A national roads and waterways authority cuts scrub on its embankments with handheld tools, and crews slip or are hit by debris.
We are tendering for a remote-controlled tracked brush mulcher, driven from a safe distance, for all our depots.

1. We need 120 machines a year. This is a middle-priced purchase; whole-life repair cost counts as much as the price.
2. It cuts 1,000 mm wide in one pass. The operator sets the cutting height by radio, from 50 to 100 mm.
3. It runs on petrol, which crews already carry, with 19 kW of engine power and 12 V electrics. One filling lasts 90 minutes of hard cutting.
4. It works on banks of up to 45 degrees, up, down and across, and drives at 6 km/h or more on the level. It holds its place when stopped.
5. It travels on our existing trailers: at most 1.9 m long, 1.65 m wide and 1.1 m high, everything included, and 800 kg. Our lashing hooks are up to 20 mm thick.
6. A stuck machine is winched out forwards with a pull equal to its own weight.
7. The blades stop within 5 seconds. Blades and travel stop when the radio link is lost, or when someone at the machine stops it by hand. Bystanders must be protected from thrown stones. It must be seen from a passing car. EU machinery rules apply.
8. It works in mud, rain and dust, among hidden stones and old fence wire.
9. Depot fitters change the blades, and whatever in their drive wears fast, and tighten the tracks with hand tools, leaving the engine in place.
10. Bearings, fasteners and other bought wearing parts are standard sizes, so that we can tender for spares separately.

# The design

**A metre of cut inside a short machine**

The trailer and the bank set the layout. A flail head in front of the tracks is the first candidate. The tracks need about 1.48 m of length to stand on a bank, and a head some 500 mm deep makes 1.98 m, over the 1.9 m limit. It also hangs its weight out in front. So I put the cutter between the tracks, on a vertical spindle: blade tips at 500 mm radius, hull sides with inner faces 1,010 mm apart, and a 180 mm rubber track on either side. The tracks measure 1,430 mm over their edges. The price is that they flatten a strip of uncut growth beside each pass, so passes must overlap. Whether the blades still cut what a track has pressed down is to be tested.

**Climbing 45 degrees**

I take 650 kg, or 6.4 kN. On 45 degrees the slope pulls with 4.5 kN, and rolling resistance at 8% adds about 0.36 kN. The sprocket has 16 teeth at 60 mm pitch, a pitch radius of 153 mm, so each side needs 4,870 / 2 x 0.153 = 373 N m.

Electric track motors would need reducers and several kilowatts of generator; the engine's own coil gives 26 A at 12 V, about 0.3 kW. I choose hydrostatic drive. An orbital motor of 250 cc gives 450 N m continuously and 630 N m at peak with no gearbox, and its spring-applied brake closes when pressure goes. To hold the machine on 45 degrees each brake needs 4,510 / 2 x 0.153 = 345 N m; the motor's specification doesn't name a brake torque yet, and must before release. A tandem pump of 2 x 10 cc turns at 3,600 x 142 / 150 = 3,408 rpm. At 90% efficiency that drives the sprockets at about 122 rpm, or 7.0 km/h.

One track alone would need 745 N m to push the machine up 45 degrees, more than its motor has. On the steepest ground the operator must steer with both tracks pulling. There are no speed sensors on the tracks; the operator corrects drift.

Each track runs on seven rollers and a front idler, all in grey iron on sealed 6205 bearings. At 1,680 rollers a year sand casting pays, and it asks for draft in the waist between the treads. The idler's fork slides in a square guide against disc springs set to 4.2 kN. A stone between track and idler pushes it back 17 mm at an estimated 13 kN. An M24 screw behind a side cover sets the tension.

**One hull that rises with its engine**

Moving only the deck under a fixed engine would shift the blade belt by 50 mm over a centre distance of 235 mm, and it would leave its grooves. So engine, deck and belts are one hull, hung between the track frames on four parallel links of 230 mm. A self-locking 12 V actuator of 10 kN moves it from 40 to 120 mm of cut.

Towing loads the same actuator. At the highest cut the links stand at 37 degrees. With a pull of 6.4 kN and a hull I estimate at 360 kg, it sees (6.4 x 0.74 + 3.5) / 0.94 = 8.8 kN. It holds, but I would tow with the hull low. The rope goes round a steel sleeve of 26 x 18 mm between two lugs; pulled in the middle, the sleeve alone bears 6,400 x 162 / 4 / 1,329 = 195 MPa, and S355 allows that.

**Blades that meet stones and wire**

The belt drive of 125 to 265 mm turns the rotor at 1,700 rpm, with tips at 89 m/s. Fixed blades would pass every stone's blow to the spindle, so four blades of 8 mm wear steel swing on a 12 mm plate, two cranked down and two up. A lower blade of 1.3 kg with its centre of mass at 0.37 m pulls with 1.3 x 0.37 x 178² = 15 kN. That is too much to trust to a bolt in a clearance hole, so C45 bushes stand in the plate by 25 mm spigots and the M16 bolts only clamp them. Their journals differ, 36 and 40 mm, so a long blade won't go on an upper bush.

The spindle runs in two 6308 bearings in a cast housing. The housing reaches 22 mm down over the rotor hub with 2 mm of gap all round, which keeps wire away from the seal.

An electromagnetic clutch on the crank brakes the rotor when its current stops. Its 30 N m becomes 64 N m at the rotor; with an estimated 1.0 kg m² the blades stop in 178 / 64 = 2.8 s.

In front hang 95 short chains in two staggered rows, which let stems in and catch stones. Where the curtain bends, its strands would stand 30 mm apart as seen from the spindle, and a link is only 20 mm wide. So the rear row has one more strand at either end, which leaves 17 mm. These two hang 618 mm from the spindle, clear of the blades. A rubber flap covers the rear discharge.

**Sheet, weld and bought units**

At 120 a year I keep press tools out. Hull, frames and covers are mostly laser-cut, folded and welded, S355 for the most heavily loaded pieces and S235 for most others. The bearing bosses of the links are bored after welding, since weld pull would put the shafts out of line. The fuel tank is rotomoulded HDPE. Engine, clutch, pump, wheel motors, actuator, silencer and radio are bought.

A tube cage and a sheet roof guard the engine from branches. Should the machine roll, I let each of the cage's four feet carry a quarter of the weight, 1.6 kN. That sizes the bar under its rear stays; I don't claim it for the whole cage.

**Hoses and wires across a moving joint**

Pump and tank ride on the hull, the wheel motors on the frames. Their hoses drop through two rubber-edged holes in the engine plate and hang in free bows, so the lift bends them without pulling. Looms run in lined clips and through grommets to a gasketed box at the rear. Key and stop button lie in series ahead of a safety relay that feeds every drive, and the receiver's stop contact opens the same line.

**Building and reaching it**

The hull gets its spindle, curtain and links first. The track frames slide onto the link pins from either side and the cross beam bolts them together. The engine plate comes down complete with engine, pump and oil tank; then come belt, panels, exhaust, cage and fuel tank, and the tracks last.

For a belt change a hatch of 250 x 250 mm in the engine plate opens. The clutch's stay slides out after two bolts, its lead is unplugged, and the belt, 15.5 mm thick, passes the 24 mm between the pulley rims.

The clutch wears too. It needs 73 mm to leave its shaft and sits 20 mm above the deck, so the deck has a bolted hatch beneath it, over an opening 154 mm wide for the clutch's 150. The heads of its six bolts are tacked to the deck, so its nuts come off from below alone. Beside the hatch the ribs are welded on their far sides only, since a bead would keep it off the deck. With the belt off and the rotor plate turned crosswise, the hatch and the crank bolt come out from below. The clutch's arm is turned about 55 degrees toward the rear, no further, or the socket of its lead catches on the opening. Then the clutch comes down between the deck's ribs.

**Answering the tender**

1. 120 a year: the processes suit it. Price and repair cost: not costed; both must be worked out before we bid.
2. Cut 1,000 mm wide: met. Height 50 to 100 mm: met, 40 to 120.
3. 19 kW, petrol, 12 V: met. 90 minutes: the tank takes 18 litres; at an estimated 8.5 l/h that is 2.1 hours. To be tested.
4. Slope: missed at 45 degrees, for want of grip. Drive torque met with both tracks pulling, 373 of 450 N m. With its centre of mass midway along the tracks, it tips backward at 45 degrees if that lies above 594 mm, and sideways above 715 mm. The engine's mounting face is at 414 mm at the highest cut; the centre of mass is to be measured. Grip, the brakes' hold and the engine's lubrication at that angle are to be tested, and the last worries me most. Wet-sump engines are commonly allowed 20 to 30 degrees, so I specify one whose maker allows 45 all round, at a price; its supply is to be confirmed. Climbing asks a grip of 4.87 / 4.5 = 1.08 and firm earth gives tracks about 0.9, so alone the machine climbs about 39 degrees and stands on about 42. Steeper banks need a winch rope from the crest. Speed: met, 7.0 km/h.
5. Length 1,697 mm, width 1,488 over the lashing eyes, height 977 to the beacon at the highest cut, mass 650 kg: met; the first machine is to be weighed. The four lashing eyes have 24 mm holes and are bent outward; whether a 20 mm hook turns in behind them is to be tried.
6. Winching: the actuator holds, at 8.8 of its 10 kN; the welded bracket above it is to be tested at that load. With the engine dead the track brakes stay on, so the tracks must slide. On firm earth at 45 degrees that takes 4.5 x 1.9 = 8.6 kN, over the 6.4 given, so the pump carries a hand pump that releases the brakes, worked by a knob on its top, and bypass screws that let the motors turn. Both are opened only on a taut rope. The tracks then roll, and the same bank takes about 4.9 kN; to be tested.
7. Blade stop: 2.8 s by calculation, to be tested. Stops by radio loss and by hand: provided, to be tested. Thrown stones: to be tested, first at the curtain's two corners, where its strands stand widest. Seen from a passing car: the beacon stands highest, on the roof, but how well it shows by day is to be tried from the road. Conformity with EU rules: to be assessed.
8. Mud and wire: sealed bearings and the wrap guard are there; the link bushes run dry and their wear is to be tested. Rain and dust: the control box is gasketed; its sealing, and the cooler's mesh, which chaff can clog, are to be tested. Stones: the blades fold back, but plate and pivots have yet to be tried on a buried one.
9. Blades, blade belt, clutch and track tension by hand tools: met, with the machine raised for the blades and the clutch. The pump belt comes off after the blade belt, to be tried on the first machine.
10. Standard bearings and fasteners: met. The belts have a standard section, but the blades' is a joined pair and the pump's, at 1,060 mm, is short for that section; supply of both is to be confirmed. Rubber tracks, clutch and idler pulleys follow no common standard, so a second make that fits must be found for each.

**Not ready for the steep bank**

The winch rope from the crest is still to be worked out. Climbing at 45 degrees it must add at least 4.87 - 0.9 x 4.5 = 0.8 kN. For passes across it needs a hold of its own, since the sleeve in front would swing the nose uphill. And the winch must hold the machine when the radio link is lost. The model that follows doesn't have it, and that holds up the release.

design.py (build123d, millimetres) builds the pieces and their assembly, and ends with product, the parts list, where each made piece names the folder of its shop programs. Its other words: bodies: what moves as one, the first standing still; joins: how the copies of a body hold; joints: a tree, each at 0 in the pose drawn; stops: copies that meet at the end of a range; loops: pins that close a linkage; couples: gears, screws, belts and cables; followers: pushed along until they touch; rolls: how it runs on the floor; springs: their two ends; cables: drawn only; order: each copy with the way it comes from, and how far; show: about six seconds of the product at work; along: threaded on before the wire is fixed; pushed: stays until it is moved on; yearly: how many are made in a year; spec: the ratings, loads, sizes and flows of such a product; drives: what moves each axis; tools: tool points with their payload. Part 1 of 6:

FILE: design.py
"""Remote-controlled tracked brush mulcher: 779 cc V-twin, hydrostatic tracks, 1000 mm belly deck.

x points to the machine's left, y to its rear, z up. The hull, with deck and engine, hangs between the
track frames on four parallel links. Pairs of sizes on side plates are (y, z), in plan (x, y).
"""
import math
from functools import cache

from build123d import *


SIDES = {"left": 1, "right": -1}
LEFT, RIGHT, REAR, FRONT, UP, DOWN = (Vector(v) for v in ((1, 0, 0), (-1, 0, 0), (0, 1, 0), (0, -1, 0), (0, 0, 1), (0, 0, -1)))
STAND = (Align.CENTER, Align.CENTER, Align.MIN)
CORNER = (Align.MIN, Align.MIN, Align.MIN)


def sin(degrees):
    return math.sin(math.radians(degrees))


def cos(degrees):
    return math.cos(math.radians(degrees))


def tan(degrees):
    return math.tan(math.radians(degrees))


# Fasteners
CLEAR = {3: 3.4, 4: 4.5, 5: 5.5, 6: 6.6, 8: 9, 10: 11, 12: 13.5, 16: 17}  # clearance holes
PITCH = {3: 0.5, 4: 0.7, 5: 0.8, 6: 1, 8: 1.25, 10: 1.5, 12: 1.75, 16: 2, 24: 3}
HEXAGON = {5: (8, 3.5), 6: (10, 4), 8: (13, 5.3), 10: (16, 6.4), 12: (18, 7.5), 16: (24, 10), 24: (36, 15)}  # ISO 4017: flats, head
LOCK_NUT = {5: (4.7, 6.2), 6: (5.2, 7), 8: (6.8, 9.2), 10: (8.4, 11.4), 12: (10.8, 14.4), 16: (14.8, 19.6)}  # ISO 7040: hexagon, overall
WELD_NUT = {5: (10, 4), 8: (14, 6.5), 10: (17, 8), 12: (19, 10)}  # DIN 929: flats, height
BUTTON = {3: (5.7, 1.65), 4: (7.6, 2.2), 5: (9.5, 2.75), 6: (10.5, 3.3)}  # ISO 7380: head, height
LARGE_WASHER = {8: (8.4, 24, 2), 10: (10.5, 30, 2.5), 16: (17, 50, 3)}  # ISO 7093: bore, outside, thickness
SHOULDER_SCREW = (12, 35, 10, 16, 18, 8)  # ISO 7379: shoulder, its length, thread, its length, head, its height
LEAD_IN = 0.5  # chamfer on bores, spigots and shaft ends
PRESS, GRIP, SLIP = 0.015, 0.01, 0.03  # a bearing's seat is this much smaller (M7) and its shaft thicker (k5); a keyed shaft is thinner
FOAM_T, FOAM_FITTED = 6, 4  # gasket and pads, free and squeezed
END_WASHER_D, END_WASHER_T = 55, 6  # on the ends of spindle and motor shafts
DRAFT, CAST_R = 1.5, 3  # sand castings

# Rubber track 180 x 60 x 53
TRACK_X, TRACK_W, TRACK_PITCH, TRACK_LINKS = 625, 180, 60, 53
CARCASS_T, LUG_H, CORD = 22, 16, 13  # CORD: steel cord above the inner face
TRACK_T = CARCASS_T + LUG_H
LUG_FOOT, LUG_TOP, LUG_IN = 48, 34, 13
WINDOW_L, WINDOW_W = 30, 24  # where the sprocket's teeth enter
HORN_X, HORN_W, HORN_H, HORN_FOOT, HORN_TIP = 15, 14, 22, 26, 12  # guide horns

# Wheels
SPROCKET_TEETH, SPROCKET_T = 16, 20
SPROCKET_ROOT = SPROCKET_TEETH * TRACK_PITCH / math.tau - CORD
TOOTH_H, TOOTH_FOOT, TOOTH_TIP = 18, 26, 14
SPROCKET = (575, TRACK_T + SPROCKET_ROOT)
IDLER_D, ROLLER_D, RIM_W, WHEEL_HUB_D, WHEEL_HUB_L = 150, 120, 26, 68, 96
TREAD_W = 17  # a roller's two treads straddle the horns
IDLER = (-613, TRACK_T + IDLER_D / 2)
CARRIER_ROLLER = (275, 364)
ROLLER_PITCH, FIRST_ROLLER_Y = 125, -337
ROLLERS = [(FIRST_ROLLER_Y + k * ROLLER_PITCH, TRACK_T + ROLLER_D / 2) for k in range(6)] + [CARRIER_ROLLER]
WHEEL_BEARING = (25, 52, 15, 33.6)  # 6205: bore, outside, width, inner ring
WHEEL_SEAL, WHEEL_SEAT_L, WHEEL_BORE = (35, 52, 7), 23.1, 46  # seal: shaft, seat, width; it is packed with grease
BEARING_SPACER = (26, 32, 50)  # between the inner rings: bore, outside, length
AXLE_COLLAR_D, AXLE_SPACER_BORE, AXLE_TAP, AXLE_PLAY, AXLE_SHORT = WHEEL_SEAL[0], 25.1, 24, 0.02, 0.3  # the axle slips in, and its bolts clamp the inner rings
BEARINGS_END = BEARING_SPACER[2] / 2 + WHEEL_BEARING[2]

# Track frame
FRAME_GAP, OUTER_T, INNER_T = 144, 5, 8
OUTER_X, INNER_X = TRACK_X + FRAME_GAP / 2 + OUTER_T, TRACK_X - FRAME_GAP / 2 - INNER_T  # their free faces
FRAME_TOP = [(-428, 197), (198, 362), (232, 402), (308, 402)]
SKIRT_Z, SKIRT_L, SKIRT_FRONT, SKIRT_REAR = 74, 26, -358, 455
OUTER_OUTLINE = [(SKIRT_FRONT, SKIRT_Z), *FRAME_TOP, (320, 367), (458, 327), (470, 289), (410, 231), (418, 116), (SKIRT_REAR, SKIRT_Z)]
INNER_OUTLINE = [(-352, 62), *FRAME_TOP, (625, 275), (682, 215), (682, 135), (620, 62)]
COVER_T = 3
COVER_OUTLINE = [(-64, 198), (275, 280), (322, 258), (300, 165), (-46, 153)]
COVER_HOLES = [(40, 200), (162, 176), (282, 254)]
COVER_WINDOW = [(182, 170), (176, 245), (248, 262), (268, 241), (302, 241), (292, 170)]  # for two spanners on the tension screw
TIE_T, TIE_HEIGHTS = 8, (90, 266)  # between the plates, and on along the inner one as ribs below and above the motor
TIE_OUTLINE = [(-FRAME_GAP / 2, 358), (FRAME_GAP / 2, 358), (FRAME_GAP / 2, 405), (-19, 432), (-35, 480), (-35, 600), (-FRAME_GAP / 2, 630)]
FRAME_PLUGS = [(-408, 190), (-295, 152), (-56, 240)]  # screws in the holes for accessories
EYES, EYE_T, EYE_R, EYE_W, EYE_BOLTS = [(-243, 149), (376, 234)], 8, 18, 60, 32
EYE_BELOW, EYE_ABOVE, EYE_SLANT, EYE_REACH, EYE_HOLE = 16, 28, 35, 34, 24  # bent outward, so that a hook passes

# Tensioner, measured from the idler's axle along the fork and along the slide
FORK_SLANT, FORK_T, FORK_R, FORK_BACK = 16, 8, 15, 106
FORK_CHEEK = [(FORK_BACK, 43), (-40, 50), (-30, -28), (FORK_BACK, -70)]
SLIDE_SLANT, SLIDE_UP, SLIDE_TO = 5, 28, 521  # it passes between the rollers' treads to the access cover
SLIDE_MITRE = FORK_SLANT - SLIDE_SLANT
SLIDE_FROM = (FORK_BACK - SLIDE_UP * sin(SLIDE_MITRE)) / cos(SLIDE_MITRE)
SLIDE_W, SLIDE_R, SLIDE_HOLE, SLIDE_HOLE_L = 1.625 * 25.4, 2, 20.5, 84  # bright bar 1 5/8 inch, which fills the guide within 0.7
GUIDE_W, GUIDE_WALL, GUIDE_R, GUIDE_FROM, GUIDE_L = 50, 4, 6, 215, 560
SADDLE_T, SADDLE_AT, SADDLE_H = 10, 222, 40
BLOCK_T, BLOCK_H, BLOCK_END_H = 25, 64, 40
DISC_SPRING, DISC_NEST, DISC_NESTS, STACK_L = (20.4, 40, 2.25), 2, 36, 187  # DIN 2093 A 40 in nested pairs: 194.4 free, 4.2 kN as fitted
PLUNGER_D, PLUNGER_L, PLUNGER_HEAD_D, PLUNGER_HEAD_T = 20, STACK_L + 58, 38, 10
KEEPER_D, KEEPER_L, KEEPER_AT, KEEPER_OFF, PLUNGER_NECK = 6, 40, 45, 9.5, (12, 32)  # a cross pin beside the plunger's neck keeps the stack loaded
TENSION_SCREW, TENSION_SCREW_L, THIN_NUT_T = 24, 120, 12

# Wheel motor and hub, measured outward from the motor's flange face
MOTOR_PILOT, MOTOR_FLANGE, MOTOR_FLANGE_T, MOTOR_PCD = 125, 150, 18, 160
MOTOR_NOSE, MOTOR_BODY, MOTOR_BRAKE = (105, 40), (120, 150), (134, 60)  # diameter, length
MOTOR_SHAFT_D, MOTOR_SHOULDER, MOTOR_KEY = 35, 42, (10, 8, 63)
MOTOR_PORTS, PORT_REACH = (-50, -95, -175), 110  # A, B and brake release
HUB_D, HUB_L, HUB_FLANGE_D, HUB_FLANGE_T, HUB_PCD, HUB_BOLTS = 70, 70, 190, 14, 160, 6
SPROCKET_SEAT = TRACK_X - SPROCKET_T / 2 - INNER_X - MOTOR_SHOULDER

# Cross beam
BEAM, BEAM_W, BEAM_H, BEAM_WALL, BEAM_R = (385, 130), 80, 60, 5, 8
BEAM_FLANGE, BEAM_FLANGE_T, BEAM_BOLTS = (150, 96), 8, (120, 38)
BEAM_L = 2 * (INNER_X - BEAM_FLANGE_T)

# Hull
CUT_W, CUT_Z, CUT_LOW, CUT_HIGH = 1000, 80, 40, 120
HULL_T, HULL_X = 4, CUT_W / 2 + 5  # HULL_X: inner face of the sides
HULL_OUT, WALL_R = HULL_X + HULL_T, CUT_W / 2 + 10  # WALL_R: from the spindle to the deck's walls
SKIRT_LOW, SIDE_LOW, DECK_Z, SILL_Z, HULL_Z, PLATE_T = 68, 96, 232, 312, 366, 8
DECK_UNDER, PLATE_Z = DECK_Z - HULL_T, HULL_Z + PLATE_T
ROTOR, CRANK, PUMP = (0, -250), (0, -15), (152, 243)
DECK_REAR = ROTOR[1] + WALL_R + HULL_T
ARCH_Y, ARCH_Z, ARCH_X, ARCH_FLANGE = -455, 388, 400, 35
ARCH_WINDOW = [(300, 355), (395, 355), (455, 310), (380, 310)]
STEP, STEP_IN = (HULL_X, -265), (370, -338)  # where the hull narrows towards the nose
STEP_WALL_FROM, STEP_WALL_L, STEP_SLOT = 1.1, 378, (88, 38)  # the wall shuts the belt bay up to a drain gap at the arch; the front rockshaft passes its slot
PLATE_FRONT = (286, -417)  # close behind the arch's flange, so no finger reaches the belt
PLATE_REAR, TAIL_Y, TAIL_DROP, TRAY_T = 370, 788, 45, 3
HULL_OUTLINE = [(-640, SIDE_LOW), (-640, 190), (-700, 215), (-700, DECK_Z), (-586, DECK_Z), (-574, 257), (ARCH_Y - 2, 290), (ARCH_Y - 2, SILL_Z), (STEP[1] - 12, SILL_Z),
                (STEP[1] - 4, HULL_Z), (TAIL_Y, HULL_Z), (TAIL_Y, HULL_Z - TAIL_DROP), (450, 305), (DECK_REAR + 20, DECK_UNDER - 6), (70, DECK_UNDER - 6), (-20, SIDE_LOW)]
HULL_PLUG = (-197, 335)
SKID_T, SKID_TOP = 12, SIDE_LOW + 6  # outside the sides, which end above the lower blades
SKID_OUTLINE = [(-640, SKID_TOP), (-640, 82), (-620, SKIRT_LOW), (-45, SKIRT_LOW), (-25, 82), (-25, SKID_TOP)]
DECK_RIB_T, DECK_RIB_H, LONG_RIB_X, LONG_RIB_FROM, CROSS_RIB_Y = 6, 50, 100, -480, -96.5  # under the deck, halved where they cross
LEDGE_W, LEDGE_T, LEDGE_FROM, LEDGE_TO, LEDGE_X = 60, 10, -250, 365, 465
LEDGE_HOLES, STRUT_LEDGE_HOLES = (-215, -120, 100, 225, 275, 335), (3, 4)
DISCHARGE_W, DISCHARGE_Z = 360, 170
FLAP_W, FLAP_T, FLAP_Z, FLAP_HOLES, STRIP_W, STRIP_T = 400, 5, 205, (-170, -40, 40, 170), 30, 3
TOW_X, TOW_T, TOW_PIN = 85, 8, (-600, 266)
TOW_OUTLINE = [(-630, DECK_Z), (-630, 290), (-560, 290), (ARCH_Y, 330), (ARCH_Y, DECK_Z)]
TOW_BOLT_L = 200
SERVICE_AT, SERVICE_HOLE, SERVICE_COVER, SERVICE_BOLTS = (305, 0), (250, 250), (270, 310), (130, 282)  # over belt, idlers and the bolts of the clutch stay
DECK_HATCH_AT, DECK_HATCH, DECK_HATCH_SLOT, DECK_HATCH_BOLTS = (0, 27), (188, 240), (75, 154), (86, 105)  # the clutch comes down through it, its arm turned 55 degrees toward the rear, so that arm and socket both pass
HOSE_HOLES, HOSE_HOLE, HOSE_HOLE_R, TRIM_T, TRIM_LIP = [(390, 295), (-390, 295)], (70, 90), 25, 2, 5
BELT_GUARD, BELT_GUARD_T, BELT_GUARD_SIDE, BELT_GUARD_TOP = (30, 310, DECK_REAR + 8), 2, 318, 352  # round the pump's pulley
BELT_GUARD_BOLTS = [(70, 340), (270, 340)]

# Hood and chain curtain
WING_SLANT, HOOD_RAKE, HOOD_T = 34, 41, 3
HOOD_FOOT, HOOD_LOW, HOOD_HIGH, HOOD_WING_L = (248, -864), 211, 263, 262
CHAIN_D, CHAIN_P, CHAIN_W, CHAIN_LINKS = 6, 24, 20, 5  # DIN 5685 A
CHAIN_CORNER, CHAIN_SLOT, CHAIN_ROW_GAP = (241, -846), (23, 7.5), 24  # two staggered rows; swung right back, no strand reaches a blade
FRONT_CHAINS, FRONT_CHAIN_PITCH, WING_CHAINS, WING_CHAIN_PITCH, WING_CHAIN_FROM = 19, (25, 24.6), 14, 22, 16  # the rear row has one more, and its ends fill the corners
RACK_Z, RACK_T, RACK_AHEAD, RACK_BEHIND, RACK_BOLT = 199, 6, 20, 68, 52
RACK_LIP_T, RACK_LIP_H = 3, 17
CHAIN_ROD_D, FRONT_ROD_L, WING_ROD_L = 6, 480, 308
RACK_SPACER_D, SPACER_WALL = 16, 3

# Lift
LINK_L, LINK_SLANT, LINK_T, LINK_R = 230, 25, 12, 27
LINK_PINS = [(-160, 175), (330, 223)]
ROCKSHAFTS = [(y - LINK_L * cos(LINK_SLANT), z + LINK_L * sin(LINK_SLANT)) for y, z in LINK_PINS]
SHAFT_BUSH = (30.07, 34, 26, 42, 2)  # bore as pressed into an H7 seat, outside, length, flange, its thickness
BOSS_D, BOSS_L, BOSS_SPIGOT = 60, 30, 52
LINK_X = HULL_OUT + SHAFT_BUSH[4] + 0.5
FRAME_BOSS_X = LINK_X + LINK_T + SHAFT_BUSH[4] + 2
ROCKSHAFT_D, ROCKSHAFT_WALL, ROCKSHAFT_L = 30, 5, 900  # precision tube
STUB_SPIGOT_L, STUB_TAP, WELD_VEE = 30, 18, 3  # stubs of bright bar h9, welded flush
LINK_SQUARE, SQUARE_PLAY = 20, 0.05
STUB_SHOULDER = LINK_X - ROCKSHAFT_L / 2
STUB_L = STUB_SHOULDER + LINK_T - 0.3
CAP_D, CAP_T, COUNTERSINK = 44, 6, 17.92
PIN_D, PIN_L, PIN_TAP = 30, FRAME_BOSS_X + BOSS_L + 1 - LINK_X, 26
PAD_AT, PAD, PAD_BOLTS, PAD_TAP = (-70, 228), (80, 50, INNER_X - HULL_OUT - 1), 50, 22  # side thrust goes from the hull into these
LINK_STOP, LINK_STOP_D, LINK_STOP_L = (-325, 174), 25, 40  # pegs that catch the front links just below the lowest cut
RAM_X, RAM_FOOT, RAM_TOP, RAM_LUG_T, RAM_LUG_R = -120, (343, 185), (290, 520), 8, 14  # raw plate, free in the actuator's forks
RAM_WAY = (Vector(0, *RAM_TOP) - Vector(0, *RAM_FOOT)).normalized()
RAM_OPENING = (RAM_X - 98, RAM_X + 34, 268, 358)  # in the engine plate
ACT_RET, ACT_PIN, ACT_LUG, ACT_SLOT, ACT_ROD, ACT_TUBE = 300, 12.2, 32, 10.2, 30, 50  # actuator 12 V, 10 kN, stroke 100
ACT_MOTOR, ACT_OFF, ACT_CAN, ACT_GEAR = 60, 60, 115, 55

# Rotor
SPINDLE_BEARING = (40, 90, 23, 56)  # 6308, of clearance C3, as both its rings are pressed
SPINDLE_SEAL = (55, 90, 10)
BLADE_T, BLADE_W, BLADE_PIVOT, BLADE_BEVEL, BLADE_LAND, BLADE_FLOAT = 8, 80, 260, 30, 1, 0.2
LOWER_BLADE_L, UPPER_BLADE_L = CUT_W / 2 - BLADE_PIVOT, 190  # the tips are rounded about the pivot, so a blade that lags reaches no further
BLADE_CRANK, CRANK_SLANT, CRANK_FROM, CRANK_R = 20, 15, 42, 24  # the lower blades are cranked down and the upper ones up
LOWER_JOURNAL_D, UPPER_JOURNAL_D, JOURNAL_L = 36, 40, BLADE_T + 2 * BLADE_FLOAT  # a long blade doesn't go on an upper bush
BLADE_BUSH_D, BLADE_BUSH_FLANGE, BLADE_BUSH_BORE, BLADE_SPIGOT, BLADE_SPIGOT_L = 56, 6, 16.5, 25, 5.5  # the spigots, not the bolt, bear the blades' pull
CUP_L, CUP_BORE = 26, 36  # the bolt's head lies in a cup that ends above the cut
BLADE_BOLT_L, BLADE_BOLT_THREAD = 65, 38  # ISO 4014 M16
DISC_R, DISC_END_R, DISC_T, DISC_Z = 110, 55, 12, CUT_Z + BLADE_CRANK + BLADE_T + BLADE_FLOAT
ROTOR_HUB_D, ROTOR_HUB_SPIGOT, ROTOR_HUB_L = 88, 80, 40
COLLAR_D, COLLAR_L, SPINDLE_TAP, SPINDLE_SPACER = SPINDLE_SEAL[0], SPINDLE_SEAL[2] + 2, 34, (41, 51)
LOW_BEARING_Z = DISC_Z + ROTOR_HUB_L + COLLAR_L
TOP_BEARING_Z, PULLEY_SEAT_D = 250, 38
HOUSING_D, HOUSING_NOSE_D, HOUSING_BORE, HOUSING_FLANGE_D, HOUSING_FLANGE_T, HOUSING_PCD, HOUSING_BOLTS = 112, 108, 80, 160, 12, 138, 6
HOUSING_FOOT_Z, WRAP_GUARD_BORE = DISC_Z + DISC_T + 6, ROTOR_HUB_D + 4  # the housing reaches down over the hub, and keeps wire from the seal
DOUBLER, DOUBLER_T = (2 * LONG_RIB_X - DECK_RIB_T, 220), 12
BEARING_FLOAT = 0.3  # over the lower bearing's outer ring
HUB_KEY, PULLEY_KEY = (12, 8, 36), (10, 8, 50)
COUNTER_W, COUNTER_TIP, COUNTER_REACH, COUNTER_BEVEL, COUNTER_LAND = 100, 50, 110, 45, 4  # level with the plate, 20 from either blade
COUNTER_SEAT_T, COUNTER_SEAT_R, COUNTER_SEAT_W, COUNTER_SEAT_L, COUNTER_HOLES = 8, 10, 136, 104, (26, 78)  # a channel behind the wall
COUNTER_ROOM = 1.5  # round the blade in the wall's slot, so it beds on its channel alone

# Belts, cogged narrow section XPB
BELT_W, BELT_H, BELT_PITCH_H, BELT_ANGLE, BELT_BACK = 16.3, 13, 3.5, 38, 6  # BELT_BACK: a twin belt's band above the pitch line
GROOVE_DEPTH, GROOVE_PITCH, PULLEY_W = 17.5, 19, 24  # ISO 4183 SPB
TWIN_W = PULLEY_W + GROOVE_PITCH
BLADE_BELT_Z, PUMP_BELT_Z = 315, 350
CLUTCH_PULLEY_D, ROTOR_PULLEY_D, CRANK_PULLEY_D, PUMP_PULLEY_D = 125, 265, 142, 150  # pitch diameters; the belts pass between crank pulley and rotor pulley
PULLEY_HUB_D, PULLEY_NOSE, PULLEY_WEB_T, PULLEY_RECESS_D = 70, (55, 2), 10, 214
PULLEY_FOOT_Z, PULLEY_TOP_Z = TOP_BEARING_Z + SPINDLE_BEARING[2], BLADE_BELT_Z + TWIN_W / 2
PULLEY_SINK_D, PULLEY_SINK_Z = END_WASHER_D + 1, PULLEY_TOP_Z - END_WASHER_T  # the washer lies sunk in the hub, so the belt passes over its bolt
CRANK_D, CRANK_KEY, CRANK_END_Z, CRANK_THREAD = 28.575, (6.35, 6.35, 80), 265, 11.11  # 1 1/8 inch, 7/16-20 UNF
PUMP_SHAFT_D, PUMP_KEY = 19.05, (4.76, 4.76, 20)  # SAE 3/4 inch
CLUTCH_LOW, CLUTCH_SEAT_Z, CLUTCH_D, FIELD_D, FIELD_H, CLUTCH_ARM, CLUTCH_ARM_T = 252, 260, 150, 130, 20, 116, 4  # its bolt is sunk, so the belt passes under it
CLUTCH_STAY, CLUTCH_STAY_Y, CLUTCH_STAY_T, CLUTCH_STAY_H, CLUTCH_STAY_W = (100, 262), 22, 4, 34, 40  # it slides out of the arm's open slot for a belt change
CLUTCH_SLOT = 6  # the arm floats on the stay, so nothing cocks the field's bearing; its drag lays it against the stay's rear face
CLUTCH_STAY_HOLES = [(x, CLUTCH_STAY_Y + 24) for x in (200, 240)]
BACK_IDLER, BACK_IDLER_D = (158, -76), 150  # the belt passes between it and the clutch
JOCKEY, JOCKEY_D, JOCKEY_PIVOT, JOCKEY_LEVER, JOCKEY_SWING = (296, -193), 125, (264, -76), 190, 6.5  # on the inside of the slack run
JOCKEY_ARM_Z, JOCKEY_ARM_T, JOCKEY_ARM_R, JOCKEY_EYE_R = 270, 12, 22, 30
JOCKEY_HUB_Z, JOCKEY_HUB_D, JOCKEY_HUB_L, JOCKEY_BUSH = 262, 40, 60, (25.05, 28, 16.5, 35, 1.5)
POST_D, POST_JOURNAL, POST_TAP, IDLER_POST_TAP = 35, 25, 22, 28  # both posts go through the deck and are welded along the cross rib
SPRING_D, SPRING_WIRE, SPRING_L, SPRING_FREE, SPRING_COILS, SPRING_EYE = 40, 5.5, 255, 185, 22, 8  # pulls 720 N: 600 N in the slack run
LEVER_W, TONGUE_W, TONGUE_L = 28, 18, 26  # the spring hooks into a tongue on the arm, and into the eye bolt
EYE_BOLT, ANCHOR_AT, ANCHOR_W, ANCHOR_T = (10, 20, 12, 140), 45, 50, 8  # DIN 444 LB M10: hole, eye, its width, length

# Engine, about its crank on the mounting face
ENGINE_BOLTS, ENGINE_HOLE, BANK_SLANT = 180, 140, 45
CASE_D, CASE_H = 270, 215
BARREL_W, BARREL_Z, BARREL_FROM, BARREL_TO, HEAD_TO, FINS = 124, 150, 130, 270, 335, 9
SHROUD_D, SHROUD_Z, LOBE_D, LOBE_AT, FAN_D, FAN_TOP_D, FAN_Z = 370, 345, 160, 232, 290, 230, 425
THROTTLE_COVER, THROTTLE_Y = (170, 150, 115), -340
CANISTER, CANISTER_D, CANISTER_FROM, CANISTER_TO = (195, 424), 124, -195, 170
AIR_HOSE, AIR_HOSE_D = [(-165, 140, 424), (-170, 20, 420), (-128, -125, 428), (-60, -212, 418), (-45, -248, 330)], 52
OIL_FILTER, OIL_FILTER_D, OIL_FILTER_L = (245, -195, 48), 80, 100
STARTER, STARTER_D = (-125, 96), 76

# Pump
PUMP_PILOT, PUMP_BOLTS, PUMP_FLANGE_T = 82.55, 106.4, 15  # SAE A
PUMP_BODY, PUMP_PORT_L, VALVE_Y, VALVE_Z, VALVE_D, VALVE_L = (84, 120, 245), 32, 36, 185, 38, 55
PUMP_PORTS = {"suction": (-1, -36, 38), "right A": (-1, -36, 84), "right B": (-1, -36, 126), "right brake": (-1, 36, 126), "left A": (1, -36, 126), "left B": (1, 36, 126), "left brake": (1, 36, 70)}
PUMP_BASE, PUMP_BASE_T, PUMP_BASE_BOLTS, PUMP_BASE_SLOT, PUMP_HOLE = (190, 160), 10, (140, 100), 36, (144, 64)  # the hole clears the shaft and the tips of the bolts
DRAW_LUG, DRAW_LUG_T, DRAW_Z, DRAW_BOLT_L = (50, 36), 8, PLATE_Z + PUMP_BASE_T + 8.5, 70  # a bolt through the bulkhead draws the pump back; the base keeps its head from turning

# Exhaust
SILENCER, SILENCER_D, SILENCER_FROM, SILENCER_TO = (435, 631), 100, -190, 140
PIPE_D, PIPE_WALL, PIPE_R, SOCKET_L = 35, 2, 55, 25
PORT_D, PORT_BOLTS, PORT_EAR_R, PORT_FLANGE_T, PORT_GASKET_T, PORT_TAP = 52, 60, 11, 6, 1.5, 16  # the engine's two-bolt outlet flange
INLET_D, INLET_L, PIPE_SLEEVE_D, INLET_CLAMP_W = 44, 25, 41, 18  # the silencer's slit inlet is clamped on a graphite sleeve, which gives with heat
PIPE_PATH = [(235, -325, 420), (345, -410, 420), (SILENCER[0], -255, SILENCER[1]), (SILENCER[0], SILENCER_FROM + SOCKET_L, SILENCER[1])]
SHIELD_T, SHIELD_AF, SHIELD_FROM, SHIELD_TO, SHIELD_HOLES = 1.5, 124, -228, 152, (-160, 100)
SHIELD_SLOTS, SHIELD_SLOT, SHIELD_SLOT_PITCH = (-133, 57), (140, 7), 21
PIPE_SHIELD_R, PIPE_SHIELD_FROM, PIPE_SHIELD_L, PIPE_SHIELD_HOLES, PIPE_POST_D = 36, 25, 215, (85, 170), 14

# Nose, by its inner faces
NOSE_T = 3
NOSE_CREASE, NOSE_CHIN, NOSE_BROW = Vector(241, -759, 335), Vector(236, -747, 291), (-721, 369)
ARM_LOW, ARM_HIGH = Vector(HULL_OUT, -599, 256), Vector(HULL_OUT, ARCH_Y - 6, 297)
ARM_TAB = [(-412, 299), (-408, 268), (-568, 228), (-590, 236)]
NOSE_BOLTS = [(-555, 247), (-497, 264), (-432, 283)]
NOSE_SHELF, NOSE_NOTCH = [(250, -669), (250, -610)], (162, 228, -711)
NOSE_Z = NOSE_BROW[1] + NOSE_T
LAMP_AT, LAMP_DOWN, LAMP, LAMP_HOLES, LAMP_EAR = 112, 24, (146, 18, 10), (-98, -84, 84, 98), 3
LENS_L, LENS_PITCH = 66, 71  # two lenses a lamp
BOOT_D, BOOT_L = 10, 14  # the leads of lamps and beacon pass the sheet in rubber boots

# Cage and roof
RAIL_D, RAIL_WALL, RAIL_R, RAIL_STUB = 35, 2, 70, 26
FOOT_T, TAB_T, TAB_Z = 3, 6, 757
RAIL_PATH = [(196, -676, NOSE_Z + FOOT_T / 2), (255, -487, 539), (504, -180, TAB_Z), (424, 25, TAB_Z), (246, 92, 890), (0, 92, 890)]
FOOT_OUTLINE, FOOT_HOLES = [(120, -716), (215, -716), (248, -675), (248, -614), (120, -614)], [(138, -697), (150, -631)]
TAB_SEAM, TAB_OUTLINE = (55, 175), [(375, -14), (372, 32), (334, 26), (345, -60), (385, -125)]
STAY_D, STAY_TOP, STAY_FOOT, STAY_PLATE, STAY_BOLTS = 28, (358, 0), (349, 138), (80, 44), 56
ROOF_T, ROOF_X, ROOF_Z, ROOF_FRONT, ROOF_REAR, ROOF_LIP = 3, 260, 883, -25, 66, 22
ROOF_LEG_X, ROOF_LEG_Z, ROOF_LEG_FRONT, ROOF_LEG_REAR, ROOF_FOOT_L = 425, 784, -105, -45, 50
ROOF_BOLTS = [(398, -90), (398, -62)]
BEACON, BEACON_BASE, BEACON_LENS, BEACON_CAP_T, BEACON_HOLES = (-158, 15), (96, 16), (82, 33), 5, 50

# Grille and oil cooler
GRILLE_T, GRILLE_LOW, GRILLE_HIGH = 2, (157, -670, 409), (207, -472, 563)
GRILLE_RIM, GRILLE_FOOT, GRILLE_TOP_Y = 28, (112, 45), -416
GRILLE_FOOT_HOLES, GRILLE_TOP_HOLES = [(-70, -644), (70, -644)], [(-125, -436), (125, -436)]
MESH_D, MESH_PITCH, MESH_COLUMNS, MESH_ROWS, MESH_FROM = 7, 11, 19, 23, 20
LOUVRE_X, LOUVRE_FROM, LOUVRE_PITCH, LOUVRE_H, LOUVRE_RIM = 122, 46, 44, 22, 18
COOLER, COOLER_FROM, COOLER_FAN, COOLER_HOLES = (284, 222, 45), 19, (170, 42), [(x, s) for x in (-128, 128) for s in (28, 232)]
COOLER_PORTS, COOLER_PORT_L = [(-126, 75, -38), (-126, 135, -38)], 50

# Engine guard
GUARD_T, GUARD_X, GUARD_Y, GUARD_Z, GUARD_DEEP, GUARD_BOLTS = 3, 275, -400, 460, 48, [(-62, -374), (62, -374)]
GUARD_WINDOW = [(80, 388), (255, 388), (255, 446), (110, 446)]
RIB_T, RIB_PITCH, SHORT_RIBS, TALL_RIBS = 4, 62, (-2.5, 1.5, 2.5), (-1.5, -0.5, 0.5)
RIB_FRONT, RIB_BACK = [(-386, GUARD_Z), (-421, 600), (-407, 708)], [(-368, 692), (-378, 600), (-362, GUARD_Z)]
SHORT_RIB_TIP, TALL_RIB_TIP = [(-302, 778), (-296, 760)], [(-322, 828), (-282, 828), (-282, 808), (-308, 798)]
RIB_ROD_D, LONG_ROD, RIB_ROD, TOP_ROD = 8, (-388, 592), (-388, 700), (-308, 815)
LONG_ROD_L, RIB_ROD_L, TOP_ROD_L = 476, 330, 140
WING_RIB, WING_RIB_SLANT = (225, -398), 28
WING_RIB_OUTLINE = [(22, GUARD_Z), (0, 600), (0, 658), (98, 688), (98, 668), (44, 642), (48, GUARD_Z)]
GRILLE_BAR, GRILLE_BAR_T = (330, 44), 6

# Side panels and struts
PANEL_T, PANEL_X, PANEL_FLANGE = 3, 490, 45
PANEL_CORNER, PANEL_TIP, PANEL_END = (-260, 438), (372, -334, 434), (195, 462)
HATCH, HATCH_WINDOW = (-252, -78, 384, 440), (-215, -115, 396, 424)
HATCH_HOLES = [(-236, 412), (-94, 412)]
PANEL_PLUG = (-36, 390)
SLOTTED_SIDE, SLOTTED_BEVEL, SLOTTED_FRONT = [(-88, PLATE_Z), (-225, 644), (-258, 610)], (446, -300, 573), (378, -303, 560)
SLOTTED_ROWS, SLOTTED_H = (410, 462, 514), 22
STRUT_T, STRUT_R, STRUT_Z, STRUT_SHELF = 5, 8, 563, 185
STRUT_OUTLINE = [(202, PLATE_Z), (202, 468), (60, STRUT_Z), (160, STRUT_Z), (312, 462), (312, PLATE_Z)]
STRUT_TIE, STRUT_TIE_X, STRUT_TIE_BOLT_X = (30, 20), 475, 458  # a bar under both shelves, on which the stays stand
SILENCER_BOLTS, SILENCER_FOOT_RIM = [(x, y) for x in (404, 436) for y in (74, 110)], 10

# Tank cover
TANK_COVER_T, TANK_COVER_SIDE, TANK_COVER_HOLES = 1.5, [(390, 606), (640, 500), (600, 380), (450, 380), (390, 520)], (110, 70)  # holes round filler and cock

# Tanks, battery and controls
BULKHEAD_T, BULKHEAD_X, BULKHEAD_Y, BULKHEAD_Z, BULKHEAD_END_Z = 5, 345, 365, 570, 440  # a beam from ledge to ledge, on which the hull hangs
LOOM_HOLES, LOOM_GROMMET = {22: (434, 402), 12: (-434, 402)}, (24, 32, 36, 2)
GALLOWS_ARM_Z, GALLOWS_R = 540, 7  # the arm's underside, and its inside corners
GALLOWS = [(200, PLATE_Z), (232, 582), (330, 582), (BULKHEAD_Y - BULKHEAD_T, BULKHEAD_Z), (BULKHEAD_Y - BULKHEAD_T, GALLOWS_ARM_Z), (RAM_TOP[0] + RAM_LUG_R, GALLOWS_ARM_Z),
           (RAM_TOP[0] + RAM_LUG_R, RAM_TOP[1]), (RAM_TOP[0] - RAM_LUG_R, RAM_TOP[1]), (RAM_TOP[0] - RAM_LUG_R, GALLOWS_ARM_Z), (260, GALLOWS_ARM_Z), (260, PLATE_Z)]
OIL_TANK, OIL_T, OIL_FOOT, OIL_BOLTS = (-420, -230, -130, 170, 535), 3, 36, [(x, y) for x in (-385, -265) for y in (-152, 192)]
RETURN_FILTER, RETURN_FILTER_D, RETURN_FILTER_H, RETURN_BOLTS, RETURN_FLANGE_T = (-330, -60), 66, 70, 90, 8
SEAT_T, SEAT_HOLE = 10, 52  # the filter's flange on the tank
SUCTION, SUCTION_D, SUCTION_BORE, SUCTION_L, TROUGH_IN = (140, 415), 22, 15, 40, 5
SUCTION_TUBE, SUCTION_TUBE_R, SUCTION_INLET = (20, 2), 40, (-325, 20, 402)  # it draws from the middle of the floor, which stays covered on any slope
BAFFLE_Y, BAFFLE_Z, BAFFLE_CORNER = -15, 490, 18  # between return and suction
OIL_DRAIN, OIL_GLASS, OIL_SOCKET, OIL_THREAD = (-325, 398), (20, 500), (32, 14), 20  # drain in the rear wall, level glass in the outer one; M20 x 1.5
ELBOW_D, ELBOW_H, ELBOW_R, ELBOW_L, FERRULE = 14, 85, 28, 80, (24, 36)  # crimped on the two cooler hoses
FUEL_W, FUEL_FRONT, FUEL_REAR, FUEL_HIGH, FUEL_LOW, FUEL_WALL, FUEL_R = 680, 415, 635, 560, 468, 5, 25
FILLER, FILLER_D, FILLER_HOLE, FILLER_Z, FILLER_ROOT, NECK_L = (-120, 490), 60, 44, 552, 3, 18
COCK_AT, COCK_HOLE, COCK_BUSHING, COCK_BODY, COCK_TAIL = -70, 20, (10, 20.4, 26, 3), 22, 30  # along the tank's top; bushing: bore, shank, flange and its thickness
STRAP_T, STRAP_W, STRAP_FOOT, STRAP_HOLE_IN, FUEL_STRAP_X = 2, 30, 32, 12, 250
STRAP_PAD_L, TANK_STOP, TANK_STOP_T, TANK_STOP_HOLES = 150, (120, 45), 8, [(-30, 28), (30, 28)]
BATTERY, BATTERY_AT, BATTERY_POLES, POLE_H, BATTERY_LIP = (87, 150, 110), (445, 565), [(-30, -60), (-30, 60)], 10, 25
POLE_TAP, FUSE_BAR, FUSE_BAR_T, FUSE_CUBE = 12, 34, 3, 22
P_CLIPS = {22: [(428, 215)], 12: [(-434, -180), (-434, 222)]}  # places, by the size of the bundle
P_CLIP_W, P_CLIP_WALL, P_CLIP_LEGS, P_CLIP_REACH = 15, 2.8, 2.2, 11.2  # DIN 3016 D
BOX, BOX_AT, BOX_T, LID_H = (320, 120, 95), (0, 712), 2, 24
BOX_STUDS, STUD_L = [(-115, 0), (45, -25), (45, 25)], 16
LID_BAR, LID_SCREW_Y, LID_SCREW_DOWN = (100, 8, 16), 36, 15  # the screws end in bars outside the wall
BOARD, BOARD_T, BOARD_AT, BOARD_HOLES, STANDOFF_L = (200, 100), 1.6, -45, (190, 90), 10
STANDOFF_D, STANDOFF_KNURL, STANDOFF_TAP = 4.2, 4.28, 4
RADIO, RADIO_AT, RADIO_HOLES, RADIO_EAR = (70, 80, 26), 108, 92, 3
GLANDS, GLAND_Z, GLAND_D, GLAND_L = (-38, 0, 38), 45, 20, 27
STOP_AT, KEY_AT, AERIAL_AT, SWITCH_HOLE, SWITCH_DEEP = 110, 40, -60, 22.3, 47
GROMMET_AT, GROMMET = (-300, 700), (15, 20, 25, 2)  # bore, groove, outside, flange
SOCKETS = {"supply": (72, -32), "engine": (72, 0), "valves": (72, 30), "actuator": (-72, -32), "clutch": (-72, -7), "fan": (-72, 7), "lights": (-72, 30), "radio": (48, -40), "stop": (48, 40)}


# ---------------------------------------------------------------- features that many pieces share
def at(point, way=UP, x_dir=None):
    """A place with its z along way."""
    return Location(Plane(origin=point, z_dir=way, x_dir=x_dir))


def both(points):
    """A plan or front outline from its left half."""
    return [*points, *((-p[0], *p[1:]) for p in reversed([tuple(p) for p in points]))]


def flip(point, side):
    return Vector(side * Vector(point).X, Vector(point).Y, Vector(point).Z)


def outline(points, radius=0, mode=Mode.ADD):
    """Draws a polygon with rounded corners into the open sketch."""
    face = Face(Wire.make_polygon(points))
    face = face if face.normal_at().Z > 0 else Face(Wire.make_polygon(points[::-1]))
    add(face.fillet_2d(radius, face.vertices()) if radius else face, mode=mode)


def holes(points, d):
    """Cuts round holes out of the open sketch."""
    with Locations(*points):
        Circle(d / 2, mode=Mode.SUBTRACT)


def pierce(points, way, d, depth=12):
    """Cuts holes through one wall of the open part."""
    with Locations(*(at(p, way) for p in points)):
        Cylinder(d / 2, depth, mode=Mode.SUBTRACT)


def round_bar(d, low, high, mode=Mode.ADD):
    """A step of a turned piece along z, or of its bore."""
    with Locations((0, 0, low)):
        Cylinder(d / 2, high - low, align=STAND, mode=mode)


def block(x0, x1, y0, y1, z0, z1, mode=Mode.ADD):
    with Locations((x0, y0, z0)):
        Box(x1 - x0, y1 - y0, z1 - z0, align=CORNER, mode=mode)


def rims(part, *heights):
    """The circular edges at these heights."""
    return [e for e in part.edges().filter_by(GeomType.CIRCLE) if any(abs(e.arc_center.Z - z) < 1e-6 for z in heights)]


def welded_bore(part, d, rough, low, high):
    """A bore with its lead-ins, which is only rough wide until the weldment is bored."""
    round_bar(d, low, high, Mode.SUBTRACT)
    chamfer(rims(part, low, high), LEAD_IN)
    round_bar(d, low + LEAD_IN, high - LEAD_IN)
    round_bar(rough, low, high, Mode.SUBTRACT)


def keyway_top(bore, key):
    """From the axis to the floor of a hub's keyway."""
    return bore / 2 + key[1] - key_depth(key) + 0.3


def key_depth(key):
    return 5 if key[1] == 8 else 0.6 * key[1]


def hub_keyway(bore, key, low, high):
    block(0, keyway_top(bore, key), -key[0] / 2, key[0] / 2, low, high, Mode.SUBTRACT)


def shaft_keyway(d, key, middle):
    with BuildSketch(Plane.YZ.offset(d / 2 - key_depth(key))) as seat:
        with Locations((0, middle)):
            SlotOverall(key[2], key[0], rotation=90)
    extrude(seat.sketch, amount=key[1], mode=Mode.SUBTRACT)


def flange(a, b, way, length, inset=0):
    """A square facet that stands on the edge from a to b."""
    a, b = Vector(a), Vector(b)
    along = (b - a).normalized() * inset
    return [a + along, b - along, b - along + way * length, a + along + way * length]


def folded(t, r, inside, *facets, corner=0):
    """Sheet of thickness t on facets, bent with inside radius r where one stands on an edge of an earlier one; the metal lies toward inside of the first."""
    def sides(facet):
        return zip(facet, facet[1:] + facet[:1])

    def normal(facet):
        return sum((a.cross(b) for a, b in sides(facet)), Vector()).normalized()

    def shared(parent, child):
        for a, b in sides(parent):
            along = (b - a).normalized()
            for c, d in sides(child):
                if max((p - a).cross(along).length for p in (c, d)) < 1e-4 and 0 < ((c + d) * 0.5 - a).dot(along) < (b - a).length:
                    return a, along, (d - c).dot(along) > 0

    def trimmed(facet, point, inward):
        kept = []
        for a, b in sides(facet):
            u, v = (a - point).dot(inward), (b - point).dot(inward)
            kept += [a] * (u >= 0) + ([a + (b - a) * (u / (u - v))] if u * v < 0 else [])
        return kept

    facets = [[Vector(p) for p in facet] for facet in facets]
    facets[0] = facets[0][::-1] if normal(facets[0]).dot(inside) > 0 else facets[0]
    flats, bends, solids = {0: facets[0]}, [], []
    for k in range(1, len(facets)):
        j, (a, along, same) = next((j, s) for j in range(k) if (s := shared(facets[j], facets[k])))
        facets[k] = facets[k][::-1] if same else facets[k]
        n, m = normal(facets[j]), normal(facets[k])
        angle, convex = n.get_angle(m), n.cross(m).dot(along) > 0
        setback = (r + t * convex) * tan(angle / 2)
        start, end = a + n.cross(along) * setback, a - m.cross(along) * setback
        flats[j], flats[k] = trimmed(flats[j], start, n.cross(along)), trimmed(facets[k], end, -m.cross(along))
        bends.append((j, k, start, end, along, n, angle, convex))
    for j, k, start, end, along, n, angle, convex in bends:
        spans = [sorted((p - q).dot(along) for p in flats[i] if (p - q).cross(along).length < 1e-4) for i, q in ((j, start), (k, end))]
        a, b = start + along * max(s[0] for s in spans), start + along * min(s[-1] for s in spans)
        axis = Axis(a - n * (r + t), along) if convex else Axis(a + n * r, -along)
        solids.append(Solid.revolve(Face(Wire.make_polygon([a, b, b - n * t, a - n * t])), angle, axis))
    for k, flat in flats.items():
        face = Face(Wire.make_polygon(flat))
        free = [v for v in face.vertices() if all((Vector(v) - bend[2]).cross(bend[4]).length > 4 * (corner + t) for bend in bends if k in bend[:2])]
        solids.append(Solid.extrude(face.fillet_2d(corner, free) if corner and free else face, -normal(facets[k]) * t))
    return solids[-1].fuse(*solids[:-1]).clean()


def wrapped(wheels):
    """The closed line anticlockwise round wheels (centre, radius); one with a negative radius presses on its back."""
    runs = []
    for (a, ra), (b, rb) in zip(wheels[-1:] + wheels, wheels):
        a, b = Vector(a), Vector(b)
        angle = math.degrees(math.atan2((b - a).Y, (b - a).X) - math.acos((ra - rb) / (b - a).length))
        out = Vector(cos(angle), sin(angle))
        runs.append((a + out * ra, b + out * rb))
    return Wire([edge for (a, b), (c, d) in zip(runs, runs[1:] + runs[:1]) for edge in (Edge.make_tangent_arc(b, b - a, c), Edge.make_line(c, d))])


def bent_tube(path, d, wall, radius):
    """Tube along straight lines through path, bent round each corner."""
    path, edges = [Vector(p) for p in path], []
    last = path[0]
    for a, b, c in zip(path, path[1:], path[2:]):
        into, out = (b - a).normalized(), (c - b).normalized()
        reach = radius * tan(into.get_angle(out) / 2)
        edges += [Edge.make_line(last, b - into * reach), Edge.make_tangent_arc(b - into * reach, into, last := b + out * reach)]
    with BuildPart() as tube:
        with BuildSketch(Plane(origin=path[0], z_dir=path[1] - path[0])):
            Circle(d / 2)
            Circle(d / 2 - wall, mode=Mode.SUBTRACT)
        sweep(path=Wire([*edges, Edge.make_line(last, path[-1])]))
    return tube.part


def hexagon(flats, low, high):
    """A chamfered hexagon as bolts and nuts have it."""
    with BuildPart() as head:
        round_bar(1.18 * flats, low, high)
        chamfer(rims(head, low, high), 0.075 * flats)
        with BuildSketch(Plane.XY.offset(low)):
            RegularPolygon(flats / 2, 6, major_radius=False)
        extrude(amount=high - low, mode=Mode.INTERSECT)
    return head.part


def hex_bar(flats, low, high):
    """The spanner flats of a fitting."""
    with BuildPart() as bar:
        with BuildSketch(Plane.XY.offset(low)):
            RegularPolygon(flats / 2, 6, major_radius=False)
        extrude(amount=high - low)
    return bar.part


def tapped(d, point, way, depth, pitch=None):
    return {"male": False, "d": d, "pitch": pitch or PITCH[d], "from": list(Vector(point)), "to": list(Vector(point) + way * depth)}


# ---------------------------------------------------------------- standard parts
@cache
def make_bolt(d, length):
    flats, head = HEXAGON[round(d / 2) * 2]
    with BuildPart() as bolt:
        round_bar(d, -length, 0)
        chamfer(rims(bolt, -length), 0.6)
        add(hexagon(flats, 0, head))
    return bolt.part


@cache
def make_lock_nut(d):
    flats, (high, overall) = HEXAGON[d][0], LOCK_NUT[d]
    with BuildPart() as nut:
        add(hexagon(flats, 0, high))
        with Locations((0, 0, high)):
            Cone(0.47 * flats, 0.4 * flats, overall - high, align=STAND)
        round_bar(d, 0, overall, Mode.SUBTRACT)
    return nut.part


@cache
def make_weld_nut(d):
    flats, high = WELD_NUT[d]
    with BuildPart() as nut:
        add(hex_bar(flats, 0, high))
        round_bar(d, 0, high, Mode.SUBTRACT)
    return nut.part


@cache
def make_nut(d, high):
    with BuildPart() as nut:
        add(hexagon(HEXAGON[d][0], 0, high))
        round_bar(d, 0, high, Mode.SUBTRACT)
    return nut.part


@cache
def make_button_screw(d, length):
    head, high = BUTTON[d]
    with BuildPart() as screw:
        round_bar(head, 0, high)
        fillet(rims(screw, high), 0.8 * high)
        round_bar(d, -length, 0)
        with BuildSketch(Plane.XY.offset(high)):
            RegularPolygon(0.32 * d, 6, major_radius=False)
        extrude(amount=-0.65 * high, mode=Mode.SUBTRACT)
    return screw.part


@cache
def make_countersunk_screw():
    with BuildPart() as screw:  # ISO 10642 M8 x 20
        Cone(4, COUNTERSINK / 2, COUNTERSINK / 2 - 4, align=(Align.CENTER, Align.CENTER, Align.MAX))
        round_bar(8, -20, 0)
        with BuildSketch():
            RegularPolygon(2.5, 6, major_radius=False)
        extrude(amount=-3.5, mode=Mode.SUBTRACT)
    return screw.part


@cache
def make_shoulder_screw():
    d, length, thread, thread_l, head, high = SHOULDER_SCREW
    with BuildPart() as screw:
        round_bar(head, 0, high)
        round_bar(d, -length, 0)
        round_bar(thread, -length - thread_l, 0)
        chamfer(rims(screw, high, -length - thread_l), 0.6)
        with BuildSketch(Plane.XY.offset(high)):
            RegularPolygon(d / 4, 6, major_radius=False)
        extrude(amount=-0.6 * high, mode=Mode.SUBTRACT)
    return screw.part


@cache
def make_ring(bore, outside, length):
    with BuildPart() as ring:
        round_bar(outside, 0, length)
        round_bar(bore, 0, length, Mode.SUBTRACT)
    return ring.part


def make_large_washer(d):
    return make_ring(*LARGE_WASHER[d])


def make_inner_ring(bearing):
    bore, _, width, shoulder = bearing
    return make_ring(bore, shoulder, width)


@cache
def make_outer_ring(bearing):
    _, outside, width, shoulder = bearing
    with BuildPart() as ring:  # with its balls and seals
        round_bar(outside, 0, width)
        round_bar(shoulder + 0.1, 0, width, Mode.SUBTRACT)
        round_bar(0.85 * outside, 0, 0.3, Mode.SUBTRACT)
        round_bar(0.85 * outside, width - 0.3, width, Mode.SUBTRACT)
    return ring.part


@cache
def make_bush(bush):
    bore, outside, length, rim, t = bush
    with BuildPart() as part:
        round_bar(rim, 0, t)
        round_bar(outside, t - length, 0)
        round_bar(bore, t - length, t, Mode.SUBTRACT)
    return part.part


@cache
def make_shaft_seal(seal):
    shaft, seat, w = seal
    r, out = shaft / 2, seat / 2
    lips = [(0.3, 0.28), (0.33, 0.95), (0.23, 0.95), (0, 0.72), (0.2, 0.25), (0, 0.1), (0, 0.04), (0.2, 0)]  # in widths: sprung lip and dust lip
    with BuildPart() as ring:  # air side down
        with BuildSketch(Plane.XZ):
            outline([(out - 0.5, 0), (out, 0.1 * w), (out, 0.9 * w), (out - 0.5, w), (out - 2.3, w), (out - 2.3, 0.28 * w), *((r + a * w, b * w) for a, b in lips)])
        revolve(axis=Axis.Z)
    return ring.part


@cache
def make_key(key):
    with BuildPart() as part:
        with BuildSketch(Plane.YZ):
            SlotOverall(key[2], key[0], rotation=90)
        extrude(amount=key[1])
    return part.part


@cache
def make_p_clip(d):
    reach, r = d / 2 + P_CLIP_REACH, d / 2 + P_CLIP_WALL
    with BuildPart() as clip:  # band and rubber lining as one
        with BuildSketch():
            Rectangle(reach, P_CLIP_W, align=(Align.MIN, Align.CENTER))
            with Locations((reach, 0)):
                Circle(P_CLIP_W / 2)
            holes([(reach, 0)], 6.4)
        extrude(amount=P_CLIP_LEGS)
        with Locations(at((0, 0, r), REAR)):
            Cylinder(r - 0.1, P_CLIP_W + 2.4)
            Cylinder(d / 2, P_CLIP_W + 2.4, mode=Mode.SUBTRACT)
    return clip.part


@cache
def make_chain():
    r = (CHAIN_W - CHAIN_D) / 2
    side = (CHAIN_P + CHAIN_D) / 2 - r
    with BuildPart() as link:
        with BuildLine(Plane.XZ):
            Line((-r, -side), (-r, side))
            ThreePointArc((-r, side), (0, side + r), (r, side))
            Line((r, side), (r, -side))
            ThreePointArc((r, -side), (0, -side - r), (-r, -side))
        with BuildSketch(Plane.XY.offset(-side)):
            with Locations((-r, 0)):
                Circle(CHAIN_D / 2)
        sweep()
    return Part([Location((0, 0, -CHAIN_P / 2 - k * (CHAIN_P - 0.02)), (0, 0, 90 * (k % 2))) * link.part.solid() for k in range(CHAIN_LINKS)])


def grooves(count):
    """The heights of a pulley's grooves about its middle."""
    return [(k - (count - 1) / 2) * GROOVE_PITCH for k in range(count)]

def make_belt(wheels, ribs):
    line = wrapped(wheels)
    first = line.order_edges()[0]
    top, low = BELT_W / 2, BELT_W / 2 - BELT_H * tan(BELT_ANGLE / 2)
    with BuildPart() as belt:
        with BuildSketch(Plane(origin=first @ 0, x_dir=(first % 0).cross(UP), z_dir=first % 0)):
            for z in grooves(ribs):
                outline([(BELT_PITCH_H, z - top), (BELT_PITCH_H, z + top), (BELT_PITCH_H - BELT_H, z + low), (BELT_PITCH_H - BELT_H, z - low)])
            if ribs > 1:
                with Locations((BELT_PITCH_H, 0)):
                    Rectangle(BELT_BACK - BELT_PITCH_H, BELT_W + GROOVE_PITCH, align=(Align.MIN, Align.CENTER))
                    Rectangle(1, GROOVE_PITCH - BELT_W, mode=Mode.SUBTRACT)
        sweep(path=line)
    return belt.part


def make_blade_belt():
    return make_belt([(ROTOR, ROTOR_PULLEY_D / 2), (JOCKEY, JOCKEY_D / 2), (BACK_IDLER, -BACK_IDLER_D / 2 - BELT_BACK), (CRANK, CLUTCH_PULLEY_D / 2)], 2)


def make_pump_belt():
    return make_belt([(CRANK, CRANK_PULLEY_D / 2), (PUMP, PUMP_PULLEY_D / 2)], 1)


# ---------------------------------------------------------------- tracks
def track_line(height):
    """The line at this height above the track's inner face."""
    return wrapped([(SPROCKET, SPROCKET_ROOT + height), (CARRIER_ROLLER, ROLLER_D / 2 + height), (IDLER, IDLER_D / 2 + height)])


@cache
def make_track():
    cord = track_line(CORD)

    def links(phase):
        """Places on the cord, with x along the track and y inward."""
        shares = [(k + phase) / TRACK_LINKS for k in range(TRACK_LINKS)]
        return [Location(cord @ s, math.degrees(math.atan2((cord % s).Y, (cord % s).X))) for s in shares]

    back = CORD - CARCASS_T
    lug = [(-LUG_FOOT / 2, back + 4), (-LUG_TOP / 2, back - LUG_H - 0.5), (LUG_TOP / 2, back - LUG_H - 0.5), (LUG_FOOT / 2, back + 4)]
    horn = [(-HORN_FOOT / 2, CORD - 2), (HORN_FOOT / 2, CORD - 2), (HORN_TIP / 2, CORD + HORN_H), (-HORN_TIP / 2, CORD + HORN_H)]
    with BuildPart() as track:
        with BuildSketch(Plane.YZ):
            add(Face(track_line(CARCASS_T), [track_line(0)]))
        extrude(amount=TRACK_W / 2, both=True)
        with BuildSketch(Plane.YZ):
            with Locations(*links(0)):
                Rectangle(WINDOW_L, 2 * CARCASS_T)
        extrude(amount=WINDOW_W / 2, both=True, mode=Mode.SUBTRACT)
        for x, phase in ((LUG_IN, 0.25), (-TRACK_W / 2, 0.75)):  # staggered tread blocks
            with BuildSketch(Plane.YZ.offset(x)):
                with Locations(*links(phase)):
                    outline(lug)
                add(Face(track_line(TRACK_T)), mode=Mode.INTERSECT)
            extrude(amount=TRACK_W / 2 - LUG_IN)
        with BuildSketch(Plane.YZ.offset(HORN_X), Plane.YZ.offset(-HORN_X - HORN_W)):
            with Locations(*links(0.5)):
                outline(horn)
        extrude(amount=HORN_W)
    return track.part


EYE_HOLES = [(y + k * EYE_BOLTS / 2, z) for y, z in EYES for k in (-1, 1)]


def make_outer_plate(side):
    x, fold = side * OUTER_X, Vector(-side * cos(45), 0, -sin(45))
    with BuildPart() as plate:
        add(folded(OUTER_T, OUTER_T, RIGHT * side, [(x, *p) for p in OUTER_OUTLINE], flange((x, SKIRT_FRONT, SKIRT_Z), (x, SKIRT_REAR, SKIRT_Z), fold, SKIRT_L, 4), corner=6))
        with BuildSketch(Plane.YZ.offset(x)):
            for points, d in ((ROLLERS, CLEAR[12]), (EYE_HOLES, CLEAR[10]), (COVER_HOLES, CLEAR[8]), (FRAME_PLUGS, 6)):
                with Locations(*points):
                    Circle(d / 2)
            outline(COVER_WINDOW, 8)
        extrude(amount=OUTER_T, both=True, mode=Mode.SUBTRACT)
    return plate.part


BEAM_HOLES = [(BEAM[0] + a * BEAM_BOLTS[0] / 2, BEAM[1] + b * BEAM_BOLTS[1]) for a in (-1, 1) for b in (0, 1)]
PAD_HOLES = [(PAD_AT[0] + k * PAD_BOLTS / 2, PAD_AT[1]) for k in (-1, 1)]
MOTOR_HOLES = [(MOTOR_PCD / 2 * cos(a), MOTOR_PCD / 2 * sin(a)) for a in (45, 135, 225, 315)]


@cache
def make_inner_plate():
    with BuildPart() as plate:
        with BuildSketch(Plane.YZ):
            outline(INNER_OUTLINE, 10)
            holes(ROLLERS + BEAM_HOLES + [(SPROCKET[0] + y, SPROCKET[1] + z) for y, z in MOTOR_HOLES], CLEAR[12])
            holes(LINK_PINS, BOSS_D + 0.4)
            holes(PAD_HOLES, CLEAR[8])
            holes([LINK_STOP], LINK_STOP_D + 0.4)
            holes([SPROCKET], MOTOR_PILOT + 0.4)
        extrude(amount=INNER_T / 2, both=True)
    return plate.part


@cache
def make_frame_tie():
    with BuildPart() as tie:
        with BuildSketch():
            outline(TIE_OUTLINE, 2)
        extrude(amount=TIE_T / 2, both=True)
    return tie.part


@cache
def make_slide_pad():
    with BuildPart() as pad:
        Box(PAD[1], PAD[2], PAD[0])
        with Locations(*(at((0, -PAD[2] / 2, k * PAD_BOLTS / 2), REAR) for k in (-1, 1))):
            round_bar(8, 0, PAD_TAP, Mode.SUBTRACT)
    return pad.part


@cache
def make_access_cover():
    with BuildPart() as cover:
        with BuildSketch(Plane.YZ):
            outline(COVER_OUTLINE, 6)
            holes(COVER_HOLES, CLEAR[8])
        extrude(amount=COVER_T / 2, both=True)
    return cover.part


@cache
def make_lashing_eye():
    half, rise = EYE_W / 2, Vector(cos(EYE_SLANT), 0, sin(EYE_SLANT))
    foot = [(-EYE_BELOW, half, 0), (-EYE_BELOW, -half, 0), (EYE_ABOVE, -half, 0), (EYE_ABOVE, half, 0)]
    with BuildPart() as eye:
        add(folded(EYE_T, EYE_R, UP, foot, flange(*foot[2:], rise, EYE_REACH + half - 2)))
        fillet(eye.edges().filter_by(lambda e: abs(e.length - EYE_T) < 1e-6).sort_by(Axis.X)[-2:], half - 6)
        fillet(eye.edges().filter_by(Axis.Z).group_by(Axis.X)[0], 8)
        pierce([(0, k * EYE_BOLTS / 2, 0) for k in (-1, 1)], UP, CLEAR[10], 2 * EYE_T)
        pierce([LEFT * EYE_ABOVE + rise * EYE_REACH], rise.cross(REAR), EYE_HOLE, 2 * EYE_T)
    return eye.part


def bearing_seats(wheel):
    """Bores a wheel's cored hub for its two bearings and seals."""
    half, seat = WHEEL_HUB_L / 2, WHEEL_BEARING[1] - PRESS
    round_bar(WHEEL_BORE, -half, half, Mode.SUBTRACT)
    round_bar(seat, half - WHEEL_SEAT_L, half, Mode.SUBTRACT)
    round_bar(seat, -half, WHEEL_SEAT_L - half, Mode.SUBTRACT)
    chamfer(rims(wheel, -half, half), LEAD_IN)


def roller_waist():
    """The room between a roller's treads, as it is cast: (r, z)."""
    return [(r, way * (WHEEL_HUB_L / 2 - TREAD_W + (r - ROLLER_D / 2) * tan(DRAFT))) for r, way in ((ROLLER_D, 1), (WHEEL_HUB_D / 2, 1), (WHEEL_HUB_D / 2, -1), (ROLLER_D, -1))]
